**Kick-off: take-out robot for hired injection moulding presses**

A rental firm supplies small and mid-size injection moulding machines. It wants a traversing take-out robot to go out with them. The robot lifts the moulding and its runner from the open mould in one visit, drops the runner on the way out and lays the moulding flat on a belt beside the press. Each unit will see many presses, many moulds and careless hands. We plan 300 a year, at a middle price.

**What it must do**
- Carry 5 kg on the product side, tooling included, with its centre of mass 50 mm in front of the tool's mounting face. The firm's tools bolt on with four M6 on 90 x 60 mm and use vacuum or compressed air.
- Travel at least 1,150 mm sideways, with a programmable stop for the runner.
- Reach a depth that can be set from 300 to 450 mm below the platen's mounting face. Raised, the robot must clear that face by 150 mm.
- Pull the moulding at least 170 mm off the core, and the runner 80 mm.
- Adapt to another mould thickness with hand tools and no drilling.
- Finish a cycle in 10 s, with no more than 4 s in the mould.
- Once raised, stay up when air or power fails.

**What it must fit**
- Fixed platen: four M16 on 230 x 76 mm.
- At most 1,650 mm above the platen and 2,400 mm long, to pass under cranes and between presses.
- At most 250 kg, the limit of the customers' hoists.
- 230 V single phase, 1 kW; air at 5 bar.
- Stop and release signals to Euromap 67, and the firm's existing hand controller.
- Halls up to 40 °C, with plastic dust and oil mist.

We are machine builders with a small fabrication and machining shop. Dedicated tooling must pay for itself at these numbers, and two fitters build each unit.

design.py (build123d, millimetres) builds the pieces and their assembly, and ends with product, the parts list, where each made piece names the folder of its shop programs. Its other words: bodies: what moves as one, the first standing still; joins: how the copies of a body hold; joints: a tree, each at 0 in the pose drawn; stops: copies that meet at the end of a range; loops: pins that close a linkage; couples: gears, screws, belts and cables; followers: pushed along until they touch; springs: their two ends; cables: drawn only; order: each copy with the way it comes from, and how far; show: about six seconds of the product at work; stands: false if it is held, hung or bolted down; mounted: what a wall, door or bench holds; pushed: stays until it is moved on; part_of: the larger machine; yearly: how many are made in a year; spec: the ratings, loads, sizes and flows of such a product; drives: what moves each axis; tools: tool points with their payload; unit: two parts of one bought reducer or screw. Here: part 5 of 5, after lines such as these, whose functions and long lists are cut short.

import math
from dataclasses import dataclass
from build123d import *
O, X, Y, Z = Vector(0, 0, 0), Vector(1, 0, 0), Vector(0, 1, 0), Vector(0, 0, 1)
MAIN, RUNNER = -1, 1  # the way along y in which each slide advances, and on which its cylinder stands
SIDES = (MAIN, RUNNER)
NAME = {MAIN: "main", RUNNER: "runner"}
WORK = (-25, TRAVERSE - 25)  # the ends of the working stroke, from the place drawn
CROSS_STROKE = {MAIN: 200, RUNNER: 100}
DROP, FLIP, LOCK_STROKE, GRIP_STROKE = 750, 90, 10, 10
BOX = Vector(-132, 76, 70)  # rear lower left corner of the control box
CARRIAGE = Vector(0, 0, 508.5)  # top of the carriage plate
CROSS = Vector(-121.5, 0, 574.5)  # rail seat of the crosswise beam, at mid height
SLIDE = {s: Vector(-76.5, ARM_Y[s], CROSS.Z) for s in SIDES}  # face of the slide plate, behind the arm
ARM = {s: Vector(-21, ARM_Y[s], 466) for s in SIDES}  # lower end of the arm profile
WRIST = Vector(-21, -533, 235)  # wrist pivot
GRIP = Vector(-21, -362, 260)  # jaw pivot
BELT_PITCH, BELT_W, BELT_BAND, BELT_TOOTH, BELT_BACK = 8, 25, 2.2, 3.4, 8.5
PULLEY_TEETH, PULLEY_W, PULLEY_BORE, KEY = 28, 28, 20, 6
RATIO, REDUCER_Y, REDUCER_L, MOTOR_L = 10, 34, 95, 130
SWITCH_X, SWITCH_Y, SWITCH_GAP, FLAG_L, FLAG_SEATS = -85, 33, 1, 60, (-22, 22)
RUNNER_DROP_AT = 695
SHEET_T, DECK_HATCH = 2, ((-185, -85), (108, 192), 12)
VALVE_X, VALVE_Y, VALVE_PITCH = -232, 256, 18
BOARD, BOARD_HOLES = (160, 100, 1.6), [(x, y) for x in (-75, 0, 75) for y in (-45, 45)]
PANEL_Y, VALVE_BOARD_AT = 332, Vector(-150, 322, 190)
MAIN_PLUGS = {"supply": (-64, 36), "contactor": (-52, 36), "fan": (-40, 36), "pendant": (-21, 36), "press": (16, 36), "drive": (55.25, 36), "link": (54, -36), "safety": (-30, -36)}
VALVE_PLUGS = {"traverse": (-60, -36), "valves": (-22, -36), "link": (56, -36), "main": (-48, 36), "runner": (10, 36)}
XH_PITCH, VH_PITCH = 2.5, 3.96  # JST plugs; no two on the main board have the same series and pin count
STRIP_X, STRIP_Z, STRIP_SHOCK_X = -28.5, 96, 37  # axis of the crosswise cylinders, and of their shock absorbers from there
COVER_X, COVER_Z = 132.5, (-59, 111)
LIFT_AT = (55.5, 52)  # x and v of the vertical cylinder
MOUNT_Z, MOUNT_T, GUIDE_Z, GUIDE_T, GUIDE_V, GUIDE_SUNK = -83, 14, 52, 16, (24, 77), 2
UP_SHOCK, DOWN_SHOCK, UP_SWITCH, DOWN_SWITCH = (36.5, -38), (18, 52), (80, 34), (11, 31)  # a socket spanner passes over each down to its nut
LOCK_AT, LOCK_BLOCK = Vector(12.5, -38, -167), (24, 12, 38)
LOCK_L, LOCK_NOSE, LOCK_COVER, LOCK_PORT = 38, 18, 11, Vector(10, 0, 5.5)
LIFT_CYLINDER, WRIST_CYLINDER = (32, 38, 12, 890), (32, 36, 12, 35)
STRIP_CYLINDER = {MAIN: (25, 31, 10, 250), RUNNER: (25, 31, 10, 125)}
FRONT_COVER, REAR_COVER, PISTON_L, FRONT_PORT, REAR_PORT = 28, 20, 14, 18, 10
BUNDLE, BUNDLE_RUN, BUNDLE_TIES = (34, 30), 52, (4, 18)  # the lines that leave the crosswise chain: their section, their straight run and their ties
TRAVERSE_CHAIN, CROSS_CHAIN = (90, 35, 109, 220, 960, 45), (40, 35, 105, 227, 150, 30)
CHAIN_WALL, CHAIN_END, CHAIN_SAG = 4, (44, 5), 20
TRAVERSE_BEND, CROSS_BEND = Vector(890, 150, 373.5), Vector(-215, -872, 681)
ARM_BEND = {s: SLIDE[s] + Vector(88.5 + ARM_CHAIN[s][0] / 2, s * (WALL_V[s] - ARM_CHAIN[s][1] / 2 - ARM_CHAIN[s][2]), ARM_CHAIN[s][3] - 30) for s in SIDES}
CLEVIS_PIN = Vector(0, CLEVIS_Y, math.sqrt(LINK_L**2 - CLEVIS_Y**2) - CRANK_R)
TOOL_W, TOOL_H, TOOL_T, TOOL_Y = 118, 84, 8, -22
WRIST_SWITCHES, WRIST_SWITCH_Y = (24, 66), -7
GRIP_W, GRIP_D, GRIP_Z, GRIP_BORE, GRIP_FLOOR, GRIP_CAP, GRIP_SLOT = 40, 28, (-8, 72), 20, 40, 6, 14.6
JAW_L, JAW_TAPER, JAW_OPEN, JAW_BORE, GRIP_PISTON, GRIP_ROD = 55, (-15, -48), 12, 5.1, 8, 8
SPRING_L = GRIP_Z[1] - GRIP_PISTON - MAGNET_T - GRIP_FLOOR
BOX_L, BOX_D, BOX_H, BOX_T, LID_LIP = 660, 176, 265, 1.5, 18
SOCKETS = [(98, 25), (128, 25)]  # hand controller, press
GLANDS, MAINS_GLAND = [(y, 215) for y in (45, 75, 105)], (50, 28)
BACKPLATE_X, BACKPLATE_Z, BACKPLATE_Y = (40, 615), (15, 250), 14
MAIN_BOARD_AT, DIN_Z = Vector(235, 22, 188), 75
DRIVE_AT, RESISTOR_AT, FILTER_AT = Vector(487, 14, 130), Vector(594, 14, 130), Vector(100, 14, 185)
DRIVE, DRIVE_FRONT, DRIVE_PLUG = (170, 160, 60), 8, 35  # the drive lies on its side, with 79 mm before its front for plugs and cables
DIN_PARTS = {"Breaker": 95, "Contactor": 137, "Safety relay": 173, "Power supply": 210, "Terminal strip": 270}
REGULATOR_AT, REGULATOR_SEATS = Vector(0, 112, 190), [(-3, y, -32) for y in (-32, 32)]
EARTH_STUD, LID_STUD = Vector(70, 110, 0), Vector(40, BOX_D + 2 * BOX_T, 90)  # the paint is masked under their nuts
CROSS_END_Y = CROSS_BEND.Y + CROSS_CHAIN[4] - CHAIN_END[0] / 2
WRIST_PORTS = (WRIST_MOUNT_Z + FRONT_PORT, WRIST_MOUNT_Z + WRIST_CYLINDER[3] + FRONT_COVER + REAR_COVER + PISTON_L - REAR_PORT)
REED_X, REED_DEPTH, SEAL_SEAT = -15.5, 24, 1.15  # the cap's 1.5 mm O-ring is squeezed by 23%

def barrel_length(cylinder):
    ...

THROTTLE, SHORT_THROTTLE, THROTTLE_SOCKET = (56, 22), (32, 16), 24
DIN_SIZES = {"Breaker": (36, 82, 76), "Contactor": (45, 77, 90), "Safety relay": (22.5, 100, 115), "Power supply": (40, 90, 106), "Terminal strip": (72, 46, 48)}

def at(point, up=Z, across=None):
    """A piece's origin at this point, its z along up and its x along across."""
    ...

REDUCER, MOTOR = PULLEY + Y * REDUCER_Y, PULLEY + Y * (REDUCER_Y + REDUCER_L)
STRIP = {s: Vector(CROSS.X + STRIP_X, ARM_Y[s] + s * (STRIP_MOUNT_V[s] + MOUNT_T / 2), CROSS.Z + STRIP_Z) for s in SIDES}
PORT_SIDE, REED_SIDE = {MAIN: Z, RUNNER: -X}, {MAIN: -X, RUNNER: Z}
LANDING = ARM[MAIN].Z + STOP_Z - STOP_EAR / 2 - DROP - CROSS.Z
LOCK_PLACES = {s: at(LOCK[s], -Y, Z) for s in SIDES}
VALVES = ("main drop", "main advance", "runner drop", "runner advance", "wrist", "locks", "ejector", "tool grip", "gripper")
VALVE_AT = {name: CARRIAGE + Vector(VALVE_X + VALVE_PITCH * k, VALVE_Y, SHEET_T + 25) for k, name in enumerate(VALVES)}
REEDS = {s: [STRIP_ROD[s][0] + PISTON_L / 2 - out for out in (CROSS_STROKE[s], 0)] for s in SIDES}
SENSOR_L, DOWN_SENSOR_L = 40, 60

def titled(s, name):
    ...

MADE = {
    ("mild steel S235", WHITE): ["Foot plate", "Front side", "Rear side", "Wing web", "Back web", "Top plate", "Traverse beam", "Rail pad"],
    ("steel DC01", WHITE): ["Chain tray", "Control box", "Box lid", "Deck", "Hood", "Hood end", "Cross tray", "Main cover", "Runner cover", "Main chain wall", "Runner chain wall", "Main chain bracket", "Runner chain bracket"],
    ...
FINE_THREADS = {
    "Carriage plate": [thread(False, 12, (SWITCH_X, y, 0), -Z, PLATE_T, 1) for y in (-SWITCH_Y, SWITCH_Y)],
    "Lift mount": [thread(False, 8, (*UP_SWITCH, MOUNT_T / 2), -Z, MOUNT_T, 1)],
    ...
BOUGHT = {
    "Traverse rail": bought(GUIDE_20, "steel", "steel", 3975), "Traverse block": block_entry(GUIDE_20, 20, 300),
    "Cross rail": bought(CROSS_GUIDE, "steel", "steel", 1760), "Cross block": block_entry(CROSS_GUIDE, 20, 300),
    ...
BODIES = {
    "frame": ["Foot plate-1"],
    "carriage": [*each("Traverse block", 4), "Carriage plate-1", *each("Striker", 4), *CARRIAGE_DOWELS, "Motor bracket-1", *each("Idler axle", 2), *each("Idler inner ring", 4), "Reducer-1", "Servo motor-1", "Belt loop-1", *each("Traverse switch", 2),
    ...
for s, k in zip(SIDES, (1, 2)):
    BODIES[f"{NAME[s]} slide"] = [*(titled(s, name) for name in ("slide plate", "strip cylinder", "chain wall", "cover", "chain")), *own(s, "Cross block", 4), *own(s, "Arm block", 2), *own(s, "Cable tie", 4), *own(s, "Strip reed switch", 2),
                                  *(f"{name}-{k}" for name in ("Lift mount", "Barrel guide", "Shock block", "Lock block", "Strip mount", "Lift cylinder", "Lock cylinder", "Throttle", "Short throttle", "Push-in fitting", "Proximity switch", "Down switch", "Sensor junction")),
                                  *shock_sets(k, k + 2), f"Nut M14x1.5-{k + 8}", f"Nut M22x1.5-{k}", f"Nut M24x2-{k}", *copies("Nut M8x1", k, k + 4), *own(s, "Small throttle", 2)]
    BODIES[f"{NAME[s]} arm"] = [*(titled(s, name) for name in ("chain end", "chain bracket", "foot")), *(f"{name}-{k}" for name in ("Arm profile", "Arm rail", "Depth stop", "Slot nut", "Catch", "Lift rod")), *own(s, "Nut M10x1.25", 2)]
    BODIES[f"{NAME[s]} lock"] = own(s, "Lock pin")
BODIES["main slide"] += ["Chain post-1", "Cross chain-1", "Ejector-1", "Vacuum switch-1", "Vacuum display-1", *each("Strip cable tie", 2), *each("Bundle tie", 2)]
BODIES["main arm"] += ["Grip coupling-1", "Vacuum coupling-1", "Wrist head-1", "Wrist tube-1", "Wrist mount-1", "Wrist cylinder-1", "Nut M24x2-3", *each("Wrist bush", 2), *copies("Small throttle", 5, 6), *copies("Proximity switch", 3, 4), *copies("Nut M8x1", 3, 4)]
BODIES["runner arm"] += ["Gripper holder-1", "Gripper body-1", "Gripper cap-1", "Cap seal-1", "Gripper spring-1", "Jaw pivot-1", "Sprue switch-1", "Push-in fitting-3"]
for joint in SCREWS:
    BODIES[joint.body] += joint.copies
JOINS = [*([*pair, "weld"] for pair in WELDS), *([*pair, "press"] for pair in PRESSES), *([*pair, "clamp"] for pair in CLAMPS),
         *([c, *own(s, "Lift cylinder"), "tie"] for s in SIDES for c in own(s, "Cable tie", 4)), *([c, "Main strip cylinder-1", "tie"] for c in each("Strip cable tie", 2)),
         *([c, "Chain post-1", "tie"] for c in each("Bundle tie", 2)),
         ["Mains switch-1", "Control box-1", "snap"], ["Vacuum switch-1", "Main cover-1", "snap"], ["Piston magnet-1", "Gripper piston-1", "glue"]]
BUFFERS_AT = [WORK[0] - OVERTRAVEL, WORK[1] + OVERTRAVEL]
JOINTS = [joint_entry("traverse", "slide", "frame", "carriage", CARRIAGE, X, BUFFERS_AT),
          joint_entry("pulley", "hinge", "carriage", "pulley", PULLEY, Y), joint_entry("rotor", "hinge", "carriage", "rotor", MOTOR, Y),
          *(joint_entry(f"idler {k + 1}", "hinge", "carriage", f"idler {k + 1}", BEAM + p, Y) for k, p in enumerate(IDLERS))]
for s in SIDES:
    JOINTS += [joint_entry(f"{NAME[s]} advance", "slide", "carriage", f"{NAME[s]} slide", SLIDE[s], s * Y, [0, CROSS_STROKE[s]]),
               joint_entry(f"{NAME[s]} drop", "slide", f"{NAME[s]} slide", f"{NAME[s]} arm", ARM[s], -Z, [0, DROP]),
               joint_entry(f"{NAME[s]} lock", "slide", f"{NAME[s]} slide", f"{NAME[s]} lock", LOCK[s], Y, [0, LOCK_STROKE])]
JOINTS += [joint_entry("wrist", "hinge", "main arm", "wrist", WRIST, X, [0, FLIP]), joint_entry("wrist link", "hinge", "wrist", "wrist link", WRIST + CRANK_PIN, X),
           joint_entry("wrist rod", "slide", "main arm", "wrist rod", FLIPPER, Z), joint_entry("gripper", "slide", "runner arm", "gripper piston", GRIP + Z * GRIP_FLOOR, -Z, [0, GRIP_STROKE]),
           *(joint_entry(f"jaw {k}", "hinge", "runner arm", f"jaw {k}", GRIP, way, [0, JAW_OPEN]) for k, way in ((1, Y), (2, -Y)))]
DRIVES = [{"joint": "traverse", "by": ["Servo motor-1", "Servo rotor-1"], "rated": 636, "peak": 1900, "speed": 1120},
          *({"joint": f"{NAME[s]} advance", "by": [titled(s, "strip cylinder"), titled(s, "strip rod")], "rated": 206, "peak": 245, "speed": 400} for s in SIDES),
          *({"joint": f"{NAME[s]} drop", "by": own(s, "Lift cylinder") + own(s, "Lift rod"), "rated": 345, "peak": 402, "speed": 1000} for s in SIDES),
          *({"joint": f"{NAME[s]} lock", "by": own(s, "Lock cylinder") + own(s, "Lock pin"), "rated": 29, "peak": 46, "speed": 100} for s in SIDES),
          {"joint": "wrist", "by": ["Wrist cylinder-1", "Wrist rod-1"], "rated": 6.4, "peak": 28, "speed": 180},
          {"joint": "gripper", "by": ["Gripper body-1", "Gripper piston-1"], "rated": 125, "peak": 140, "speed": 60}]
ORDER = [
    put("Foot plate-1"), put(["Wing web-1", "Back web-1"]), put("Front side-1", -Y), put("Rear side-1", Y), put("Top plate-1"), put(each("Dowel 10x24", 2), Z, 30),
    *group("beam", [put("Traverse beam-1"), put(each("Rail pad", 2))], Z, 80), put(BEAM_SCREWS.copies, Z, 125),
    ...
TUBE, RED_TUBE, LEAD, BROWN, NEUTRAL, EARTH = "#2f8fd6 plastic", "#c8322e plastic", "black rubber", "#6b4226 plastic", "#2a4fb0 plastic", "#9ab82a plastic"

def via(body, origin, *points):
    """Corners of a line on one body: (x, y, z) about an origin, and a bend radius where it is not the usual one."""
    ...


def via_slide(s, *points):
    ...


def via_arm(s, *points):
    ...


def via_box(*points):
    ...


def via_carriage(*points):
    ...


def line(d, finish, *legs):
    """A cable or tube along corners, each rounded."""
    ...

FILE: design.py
def terminal(name, k, row):
    width, height, depth = DIN_SIZES[name]
    return Vector(DIN_PARTS[name] + width * (k / 4 - 0.375), BACKPLATE_Y + 0.7 * depth, DIN_Z + row * (height / 2 - 5.5))


def main_plug(name, shift=0):
    return MAIN_BOARD_AT + Vector(MAIN_PLUGS[name][0] + shift, BOARD[2], -MAIN_PLUGS[name][1])


def valve_plug(name, shift=0):
    """The last two corners of a line that ends on the valve board."""
    p = VALVE_BOARD_AT + Vector(VALVE_PLUGS[name][0] + shift, -BOARD[2], VALVE_PLUGS[name][1])
    return via_carriage(p - Y * 48, p)


def lifted(p, y):
    return Vector(p.X, y, p.Z)


def jumper(d, finish, a, b, y):
    """A wire in the control box between two terminals that face the lid."""
    return line(d, finish, via_box(a, lifted(a, y), lifted(b, y), b))


def drive_terminal(z, y, plug=False):
    """From a terminal or plug on the drive's front, out to this height above the box's back."""
    p = DRIVE_AT + Vector(-DRIVE[0] / 2 - DRIVE_FRONT - DRIVE_PLUG * plug, 42 if plug else 16, z)
    return [p, p - X * 27, lifted(p - X * 27, y)]


def to_drive(d, finish, start, z, y, plug=False):
    return line(d, finish, via_box(*drive_terminal(z, y, plug), lifted(start, y), start))


def to_socket(d, start, k, y, shift):
    across, z = SOCKETS[k]
    return line(d, LEAD, via_box(start, lifted(start, y), (330, across + 36, z + shift), (BOX_L - 80, across + 36, z + shift), (BOX_L - 45, across, z + shift), (BOX_L - 12, across, z + shift)))


def traverse_lane(y, riser):
    """Through the traverse chain, to where the line turns up through the deck."""
    across, radius = y - TRAVERSE_BEND.Y, TRAVERSE_CHAIN[2]
    chain = via("frame", TRAVERSE_BEND, (-TRAVERSE_CHAIN[3] - 25, across, -radius), (radius, across, -radius, radius), (radius, across, radius, radius), (-10, across, radius))
    return chain + via("carriage", TRAVERSE_BEND, (-600, across, radius - CHAIN_SAG), (riser - TRAVERSE_BEND.X, across, radius - CHAIN_SAG))


def from_box(start, gland, riser, top):
    """From its first corners in the control box, through a gland and the traverse chain, up into the hood."""
    y, z = GLANDS[gland]
    inside = via_box(*start, (BOX_L - 52, 168, z), (BOX_L - 52, y, z), (BOX_L + 45, y, z))
    return inside + traverse_lane(BOX.Y + y, riser) + via_carriage((riser, BOX.Y + y, top))


def from_valve(name, k, x, z):
    """From a port of a valve to a lane of the crosswise tray."""
    p, rise = VALVE_AT[name] - CARRIAGE + Vector(0, 8 * k, 33), 122 + 8 * k
    return via_carriage(p, (p.X, p.Y, rise), (x, 150, rise), (x, 70, z))


def to_main(source, k, *end):
    """Lane k of the crosswise chain, from a valve's port or the board to the main slide."""
    across, out = 8.4 * (k % 4 - 1.5), 8.6 * (k // 4 - 1)
    radius, x, turn = CROSS_CHAIN[2] + out, CROSS_BEND.X + across, CROSS_CHAIN[3] + BUNDLE_RUN - across
    z = CROSS_BEND.Z - radius - CARRIAGE.Z
    start = from_valve(*source, x, z) if source else valve_plug("main")[::-1] + via_carriage((x, 150, 150), (x, 70, z))
    chain = via("main slide", CROSS_BEND, (across, -radius, -radius, radius), (across, -radius, radius, radius), (across, turn, radius), (65, turn, radius))
    return start + via_carriage((x, CROSS_END_Y, z)) + chain + [corner for leg in end for corner in leg]


def to_runner(source, k, y, top, *end):
    """Along the crosswise tray, and up in a free loop to the runner slide."""
    x, z = CROSS_BEND.X - 20 + 7 * k, 96 + 8 * (k % 2)
    start = from_valve(*source, x, z) if source else valve_plug("runner")[::-1] + via_carriage((x, 150, 160), (x, 70, z))
    return start + via_carriage((x, y, z), (x, y, top + CROSS.Z - CARRIAGE.Z)) + [corner for leg in end for corner in leg]

def arm_lane(s, x, v, low):
    """Up an arm's chain from below, and over its bend."""
    centre = ARM_BEND[s] - SLIDE[s]
    radius = v - s * centre.Y
    return via_slide(s, (x, v, low)) + via(f"{NAME[s]} slide", SLIDE[s], *((x, centre.Y + s * k * radius, centre.Z + radius, radius) for k in (1, -1)))


def down_wall(x, v, low):
    return via_slide(MAIN, (x, v, 128 + x), (x, v, low))


def lift_tube(s, rear):
    x, v, port = *LIFT_AT, MOUNT_Z + MOUNT_T / 2 + barrel_length(LIFT_CYLINDER) - REAR_PORT
    along, face = v + LIFT_CYLINDER[1] / 2 + 4, v + LIFT_CYLINDER[1] / 2 - 1
    if rear:
        return via_slide(s, (-10, along, 134), (x, along, 134), (x, along, port - 88), (x, face + THROTTLE[1], port - 36), (x, face + THROTTLE[1], port - 16))
    return via_slide(s, (x, face + SHORT_THROTTLE[1], 148), (x, face + SHORT_THROTTLE[1], MOUNT_Z + MOUNT_T / 2 + FRONT_PORT + 16))


def strip_tube(s, rear, turn):
    """The last corners of a tube to a crosswise cylinder; it comes in square to the barrel, this far from the nose."""
    side = STRIP[s] + PORT_SIDE[s] * (STRIP_CYLINDER[s][1] / 2 - 1 + SHORT_THROTTLE[1])
    end = barrel_length(STRIP_CYLINDER[s]) - REAR_PORT - 16 if rear else FRONT_PORT + 16
    tied = PORT_SIDE[s] * (4 - SHORT_THROTTLE[1])
    run = [s * Y * turn + tied, s * Y * (end - 31) + tied, s * Y * (end - 15)] if rear and s == MAIN else [s * Y * turn]
    return via(f"{NAME[s]} slide", side, *run, s * Y * end)


BOX_WIRES = [wire for k, colour in enumerate((BROWN, NEUTRAL)) for wire in (
    line(2.5, colour, via_box(terminal("Terminal strip", 2 + k, -1), lifted(terminal("Terminal strip", 2 + k, -1), 68 + 4 * k), (340, 57 + 12 * k, 35), (BOX_L - 24, 57 + 12 * k, 35))),
    line(2.5, colour, via_box((BOX_L - 24, 57 + 12 * k, 19), (430, 57 + 12 * k, 19), (330, 128 + 4 * k, 19), lifted(terminal("Breaker", 3 * k, -1), 128 + 4 * k), terminal("Breaker", 3 * k, -1))),
    jumper(2.5, colour, terminal("Breaker", 3 * k, 1), FILTER_AT + Vector(28 * k - 14, 38, -24), 96),
    jumper(2.5, colour, FILTER_AT + Vector(28 * k - 14, 38, 24), terminal("Contactor", k, 1), 112),
    jumper(2.5, colour, FILTER_AT + Vector(28 * k - 14, 38, 18), terminal("Power supply", k, 1), 126),
    to_drive(2.5, colour, terminal("Contactor", k, -1), -64 + 8 * k, 158),
    to_drive(2.5, LEAD, RESISTOR_AT + Vector(16 * k - 8, 20, 30), 66 + 8 * k, 90))]
BOX_WIRES += [wire for k, colour in enumerate((RED_TUBE, LEAD)) for wire in (
    jumper(2, colour, terminal("Power supply", 2 + k, 1), main_plug("supply", VH_PITCH * (k - 0.5)), 128),
    jumper(2, colour, main_plug("contactor", XH_PITCH * (2 * k - 1)), terminal("Contactor", 2 + k, 1), 132),
    line(2, colour, via_box(main_plug("fan", XH_PITCH * (k - 0.5)), lifted(main_plug("fan", XH_PITCH * (k - 0.5)), 152 + 3 * k), (BOX_L - 55, 152 + 3 * k, 160), (BOX_L - BOX_T - 38, 152 + 3 * k, 160))))]
BOX_WIRES += [
    line(8, LEAD, via_box((-100, *MAINS_GLAND), (45, *MAINS_GLAND), (45, 140, MAINS_GLAND[1]), lifted(terminal("Terminal strip", 0, -1), 140), terminal("Terminal strip", 0, -1))),
    line(2.5, EARTH, via_box(terminal("Terminal strip", 1, -1), lifted(terminal("Terminal strip", 1, -1), 124), (EARTH_STUD.X + 30, 124, 30), EARTH_STUD + Z * 30, EARTH_STUD + Z * 10)),
    to_drive(2.5, EARTH, terminal("Terminal strip", 1, 1), -72, 150),
    jumper(2.5, EARTH, terminal("Terminal strip", 1, 1), FILTER_AT + Vector(0, 38, -24), 142),
    jumper(2.5, EARTH, terminal("Terminal strip", 1, -1), terminal("Power supply", 0, -1), 136),
    line(2.5, EARTH, via_box(EARTH_STUD + Z * 10, EARTH_STUD + Z * 40, (70, 160, 40), (70, 160, 150), (LID_STUD.X, 130, 150), lifted(LID_STUD, 130), LID_STUD - Y * 10)),
    line(2.5, EARTH, via_box(EARTH_STUD + Z * 10, EARTH_STUD + Z * 50, (22, 110, 50), (22, 70, 242), (22, BOX_T + 8, 242))),
    to_drive(5, LEAD, main_plug("drive"), -10, 100, True),
    *(to_socket(5, main_plug(name), k, 150, 3) for k, name in enumerate(("pendant", "press")))]
STOP_WIRES = [
    *(to_socket(4, terminal("Safety relay", 2 + k, -1), k, 142, -3) for k in (0, 1)),
    line(3, LEAD, via_box(*((BOX_L - x, y, z) for x, (y, z) in zip((12, 30, 30, 12), (SOCKETS[0], *SOCKETS, SOCKETS[1]))))),
    jumper(4, LEAD, main_plug("safety"), terminal("Safety relay", 0, 1), 142),
    jumper(3, LEAD, terminal("Contactor", 2, -1), terminal("Safety relay", 0, -1), 112),
    to_drive(4, LEAD, terminal("Safety relay", 3, 1), 15, 138)]
MOTOR_PLUGS = [MOTOR - CARRIAGE + Vector(0, MOTOR_L - y, 52) for y in (45, 14)]
FRL = REGULATOR_AT - X * 34
FEEDS = [
    line(8, "#d9731e plastic", from_box(drive_terminal(-42, 168), 0, -105, 165), via_carriage(MOTOR_PLUGS[0] + Z * 56, MOTOR_PLUGS[0])),
    line(7, LEAD, from_box(drive_terminal(40, 168, True), 1, -105, 180), via_carriage(MOTOR_PLUGS[1] + Z * 71, MOTOR_PLUGS[1])),
    line(6, LEAD, from_box([main_plug("link"), lifted(main_plug("link"), 168)], 2, -125, 150), valve_plug("link")),
    line(10, TUBE, via_box(FRL + Y * 150, FRL + Y * 70)),
    line(10, TUBE, via_box(FRL - Y * 30, FRL - Y * 75, (FRL.X, 37, BOX_H + 15), (BOX_L + 45, 60, BOX_H + 15), (BOX_L + 45, 60, TRAVERSE_BEND.Z - TRAVERSE_CHAIN[2] - BOX.Z)), traverse_lane(BOX.Y + 60, VALVE_X + 4 * VALVE_PITCH),
         via_carriage((VALVE_X + 4 * VALVE_PITCH, BOX.Y + 60, 16), (VALVE_X + 4 * VALVE_PITCH, VALVE_Y - 40, SHEET_T + 12)))]
HOOD_LEADS = [line(3, LEAD, via("carriage", VALVE_AT[name], (0, 57 * k, 38), (0, 57 * k, 60), (0, 10 * k - 10, 112)), valve_plug("valves", XH_PITCH * (n - 4))) for n, name in enumerate(VALVES) for k in (1, -1)[:1 + (name != "locks")]]
HOOD_LEADS += [line(3, LEAD, via_carriage((SWITCH_X, y, 15), (SWITCH_X, y, 205 - y / 8), (-150, 150, 205 - y / 8)), valve_plug("traverse", y / 8)) for y in (-SWITCH_Y, SWITCH_Y)]
HOOD_LEADS += [line(3, LEAD, via_carriage((VALVE_X - 15, VALVE_Y, SHEET_T + 25), (VALVE_X - 15, VALVE_Y, 150)), valve_plug("traverse"))]
WRIST_SOCKETS, DOWN_LEAD = [WRIST.Z + z + 16 - ARM[MAIN].Z for z in WRIST_PORTS], LANDING - SWITCH_GAP - DOWN_SENSOR_L
LOCK_FITTINGS = {s: (LOCK_PLACES[s] * at(LOCK_PORT)).position for s in SIDES}
MAIN_LINES = [
    line(8, TUBE, to_main(("main drop", 1), 2, lift_tube(MAIN, True))),
    line(8, TUBE, to_main(("main drop", -1), 6, lift_tube(MAIN, False))),
    *(line(6, TUBE, to_main(("main advance", k), lane, strip_tube(MAIN, k > 0, STRIP[MAIN].Y - CROSS_BEND.Y - CROSS_CHAIN[3] - BUNDLE_RUN + 8.4 * (lane - 1.5)))) for k, lane in ((1, 1), (-1, 0))),
    line(4, TUBE, to_main(("locks", 1), 3, down_wall(11.5, 113, -112), via("main slide", LOCK_FITTINGS[MAIN], Z * 45, Z * 7))),
    line(6, TUBE, to_main(("ejector", 1), 11, via_slide(MAIN, (78, 112, 165), (78, 112, 54)))),
    line(6, LEAD, to_main(None, 10, down_wall(25.5, 113, 0), via_slide(MAIN, (45, 113, 0)))),
    line(6, TUBE, to_main(("wrist", 1), 4, down_wall(11.5, 106, -68.5), arm_lane(MAIN, 120.5, 106, -68.5),
                          via_arm(MAIN, (65, -5, 446), (-14, -4, 406), (-14, -4, 128), (56, -4, 92), (45, -55, 30), (0, -72, -32), (0, -72, -63), (0, -33, -63), (0, -33, WRIST_SOCKETS[0])))),
    line(6, TUBE, to_main(("wrist", -1), 5, down_wall(18.5, 106, -61.5), arm_lane(MAIN, 108.5, 106, -61.5), via_arm(MAIN, (53, -5, 452), (-4, -4, 424), (-4, -4, 135), (48, -4, 105), (40, -42, 50), (0, -33, 14), (0, -33, WRIST_SOCKETS[1])))),
    line(6, TUBE, to_main(("tool grip", 1), 7, down_wall(25.5, 106, -54.5), arm_lane(MAIN, 96.5, 106, -54.5), via_arm(MAIN, (41, -5, 458), (6, -4, 440), (6, -4, 120), (41, 8.5, 92), (41, 8.5, 20)))),
    line(6, RED_TUBE, via_slide(MAIN, (62, 112, 54), (62, 112, 82), (18.5, 113, 82), (18.5, 113, -61.5)), arm_lane(MAIN, 108.5, 111.5, -61.5), via_arm(MAIN, (53, -10.5, 452), (-4, 4, 424), (-4, 4, 112), (41, -8.5, 80), (41, -8.5, 20))),
    line(4, RED_TUBE, via_slide(MAIN, (46, 112, 54), (46, 112, 76), (96, 77, 60), (96, 77, -24), (COVER_X - 22, 77, -24))),
    *(line(3, LEAD, via_slide(MAIN, (70, v, -37), (70, v, -50)), arm_lane(MAIN, 96.5, v, -50),
           via_arm(MAIN, (41, 101 - v, 458), (8, 120 - v, 440), (8, 120 - v, 132), (34, 113 - v, 114), (34, -30, 60), (20, -42, -140), (-60, -35, z), (-60, 13, z), (-50, 13, z)))
      for v, z in zip((110, 113), (WRIST.Z + z - ARM[MAIN].Z for z in WRIST_SWITCHES))),
    line(3, LEAD, via_slide(MAIN, (*UP_SWITCH, -67.5), (*UP_SWITCH, -26), (UP_SWITCH[0], 102, -26))),
    line(3, LEAD, via_slide(MAIN, (*DOWN_SWITCH, DOWN_LEAD), (*DOWN_SWITCH, -8), (46, 84, -8), (46, 102, -8))),
    line(3, LEAD, via_slide(MAIN, (COVER_X - 22, 68, -36), (88, 68, -36), (78, 86, -14), (78, 102, -14))),
    line(3, LEAD, via_slide(MAIN, (LOCK_AT.X, 68, LOCK_AT.Z + 11), (LOCK_AT.X, 68, -140), (12, 124, -128), (12, 124, -90), (50, 117, -75), (50, 117, -37))),
    *(line(3, LEAD, via("main slide", STRIP[MAIN], (-20, 11 * k - y, 0), *((-20, -REEDS[MAIN][0] - 28 - 4 * k, z) for z in (0, 48))), via_slide(MAIN, (32.5, v, 135), (32.5, v, -12), (44, v, -12)))
      for y, k, v in zip(REEDS[MAIN], (-1, 1), (108, 116)))]
# The lines to the runner's junction come down between barrel and chain, and pass under the lowest place of the chain's bend.
RUNNER_LINES = [
    line(8, TUBE, to_runner(("runner drop", 1), 0, -190, 160, lift_tube(RUNNER, True))),
    line(8, TUBE, to_runner(("runner drop", -1), 3, -175, 170, via_slide(RUNNER, (-10, 95, 160)), lift_tube(RUNNER, False))),
    *(line(6, TUBE, to_runner(("runner advance", k), lane, STRIP[RUNNER].Y + turn, STRIP_Z, strip_tube(RUNNER, k > 0, turn))) for k, lane, turn in ((1, 1, 103), (-1, 2, 83))),
    line(4, TUBE, to_runner(("locks", -1), 4, -390, 140, via_slide(RUNNER, (LOCK_AT.X, -60, 130), (LOCK_AT.X, -60, -100)), via("runner slide", LOCK_FITTINGS[RUNNER], Z * 25, Z * 7))),
    line(4, TUBE, to_runner(("gripper", 1), 5, -160, 170, via_slide(RUNNER, (-10, 100, 165), (80, 92, 165), (84.5, 68, 150), (84.5, 68, -52)), arm_lane(RUNNER, 103.5, 82, -52),
                            via_arm(RUNNER, (48, -8, 452), (0, -2, 425), (0, -2, 118), (40, 0, 92), (40, 0, -55), (0, 5, -90), (0, 5, -120)))),
    line(6, LEAD, to_runner(None, 6, -145, 180, via_slide(RUNNER, (-10, 105, 175), (76, 96, 175), (84, 53, 165), (84, 53, 80), (90, 53, 56), (90, 53, 40)))),
    line(3, LEAD, via_slide(RUNNER, (96, 50, -4), (96, 50, -45)), arm_lane(RUNNER, 110, 82, -45), via_arm(RUNNER, (54.5, -8, 446), (-6, 4, 415), (-6, 4, 112), (36, 5, 88), (36, 6, -50), (REED_X, 12, -90), (REED_X, 5, -110), (REED_X, 5, -126))),
    line(3, LEAD, via_slide(RUNNER, (*UP_SWITCH, -67.5), (*UP_SWITCH, -54), (UP_SWITCH[0], 50, -36), (89, 50, -20), (89, 50, -4))),
    line(3, LEAD, via_slide(RUNNER, (*DOWN_SWITCH, DOWN_LEAD), (*DOWN_SWITCH, -20), (36, 77, -20), (70, 77, -20), (84, 58, -20), (104, 55, -20), (104, 55, -4))),
    line(3, LEAD, via_slide(RUNNER, (LOCK_AT.X, -68, LOCK_AT.Z + 11), (LOCK_AT.X, -68, 100), (-30, -68, 135), (-30, 90, 135), (81, 90, 140), (84, 43, 130), (84, 43, 72), (104, 43, 72), (104, 43, 40))),
    *(line(3, LEAD, via("runner slide", STRIP[RUNNER], (0, y + 11, 20), (0, y + 24, 20), (20, y + 24, 45)), via_slide(RUNNER, (80, 94, z), (84, v, z - 8), (84, v, 72), (x, v - 3, 72), (x, v - 3, 40)))
      for y, x, v, z in zip(REEDS[RUNNER], (111, 118), (48, 59), (145, 150)))]
CABLES = BOX_WIRES + STOP_WIRES + FEEDS + HOOD_LEADS + MAIN_LINES + RUNNER_LINES

product = {
    "name": "Traversing take-out robot with one servo axis and two arms",
    "yearly": 300,
    "pieces": {**{name: {"folder": name.lower().replace(" ", "_"), "material": material, "finish": finish, **({"threads": FINE_THREADS[name]} if name in FINE_THREADS else {})}
                  for (material, finish), names in MADE.items() for name in names}, **BOUGHT},
    "bodies": BODIES,
    "joins": JOINS,
    "joints": JOINTS,
    "stops": [{"joint": "traverse", "at": BUFFERS_AT[0], "between": ["Striker-2", "Buffer-1"]}, {"joint": "traverse", "at": BUFFERS_AT[1], "between": ["Striker-3", "Buffer-3"]},
              *(stop for s, k in zip(SIDES, (1, 2)) for stop in (
                  {"joint": f"{NAME[s]} advance", "at": 0, "between": [f"Strip mount-{k}", f"Stop collar-{k + 6}"]}, {"joint": f"{NAME[s]} advance", "at": CROSS_STROKE[s], "between": [f"Strip mount-{k}", f"Stop collar-{k + 4}"]},
                  {"joint": f"{NAME[s]} drop", "at": 0, "between": [titled(s, "foot"), f"Stop collar-{k + 2}"]}, {"joint": f"{NAME[s]} drop", "at": DROP, "between": [f"Depth stop-{k}", f"Stop collar-{k}"]})),
              {"joint": "wrist", "at": 0, "between": ["Stop screw-1", "Wrist tube-1"]}, {"joint": "wrist", "at": FLIP, "between": ["Wrist buffer-1", "Wrist tube-1"]},
              {"joint": "gripper", "at": 0, "between": ["Gripper piston-1", "Gripper cap-1"]}, {"joint": "gripper", "at": GRIP_STROKE, "between": ["Jaw-1", "Jaw-2"]}],
    "loops": [{"between": ["wrist link", "wrist rod"], "at": WRIST + CLEVIS_PIN, "axis": X}],
    "followers": [{"joint": f"jaw {k}", "between": [f"Jaw-{k}", "Cam pin-1"], "pushed": True} for k in (1, 2)],
    # One open belt runs from shoe to shoe, under the idlers and over the pulley. It is drawn as a straight run and a loop that rides with the carriage
    "couples": [*({"follows": f"idler {k}", "drive": "traverse", "between": [f"Idler-{k}", "Belt run-1"], "friction": True} for k in (1, 2)),
                {"follows": "pulley", "drive": "traverse", "ratio": -360 / (PULLEY_TEETH * BELT_PITCH), "between": ["Pulley-1", "Belt loop-1"]},
                {"follows": "rotor", "drive": "pulley", "ratio": RATIO, "between": ["Reducer input-1", "Reducer output-1"], "unit": True}],
    "springs": [{"copy": "Gripper spring-1", "from": ["runner arm", GRIP + Z * GRIP_FLOOR], "to": ["gripper piston", GRIP + Z * (GRIP_FLOOR + SPRING_L)]}],
    "drives": DRIVES,
    "tools": [{"on": "Tool plate-1", "at": WRIST + Y * (TOOL_Y - TOOL_T), "payload_kg": 5}, {"on": "Gripper body-1", "at": GRIP - Z * JAW_L, "payload_kg": 0.5}],
    "cables": CABLES,
    "order": ORDER,
    "show": [{"move": {"main drop": DROP, "runner drop": DROP}, "seconds": 0.9},
             {"move": {"main advance": CROSS_STROKE[MAIN], "runner advance": CROSS_STROKE[RUNNER]}, "seconds": 0.6},
             {"move": {"gripper": GRIP_STROKE}, "seconds": 0.2},
             {"move": {"main advance": 0, "runner advance": 0}, "seconds": 0.6},
             {"move": {"main drop": 0, "runner drop": 0}, "seconds": 0.9},
             {"move": {"traverse": RUNNER_DROP_AT}, "seconds": 0.8},
             {"move": {"gripper": 0}, "seconds": 0.2},
             {"move": {"traverse": WORK[1], "wrist": FLIP}, "seconds": 0.8},
             {"move": {"main drop": DROP}, "seconds": 0.8},
             {"move": {"main drop": 0}, "seconds": 0.8},
             {"move": {"traverse": 0, "wrist": 0}, "seconds": 1.4}],
    "stands": False,
    "mounted": ["Foot plate-1"],
    "part_of": "injection moulding machine",
    "spec": {"grams": 200000, "volts": 230, "watts": 1000,
             "flows": [{"of": "air", "bar": 5, "in": GRIP + Z * (GRIP_Z[1] + GRIP_CAP + 7), "out": GRIP + Vector(4, 0, GRIP_Z[1] + 0.75), "bore": 1.5}]},
}
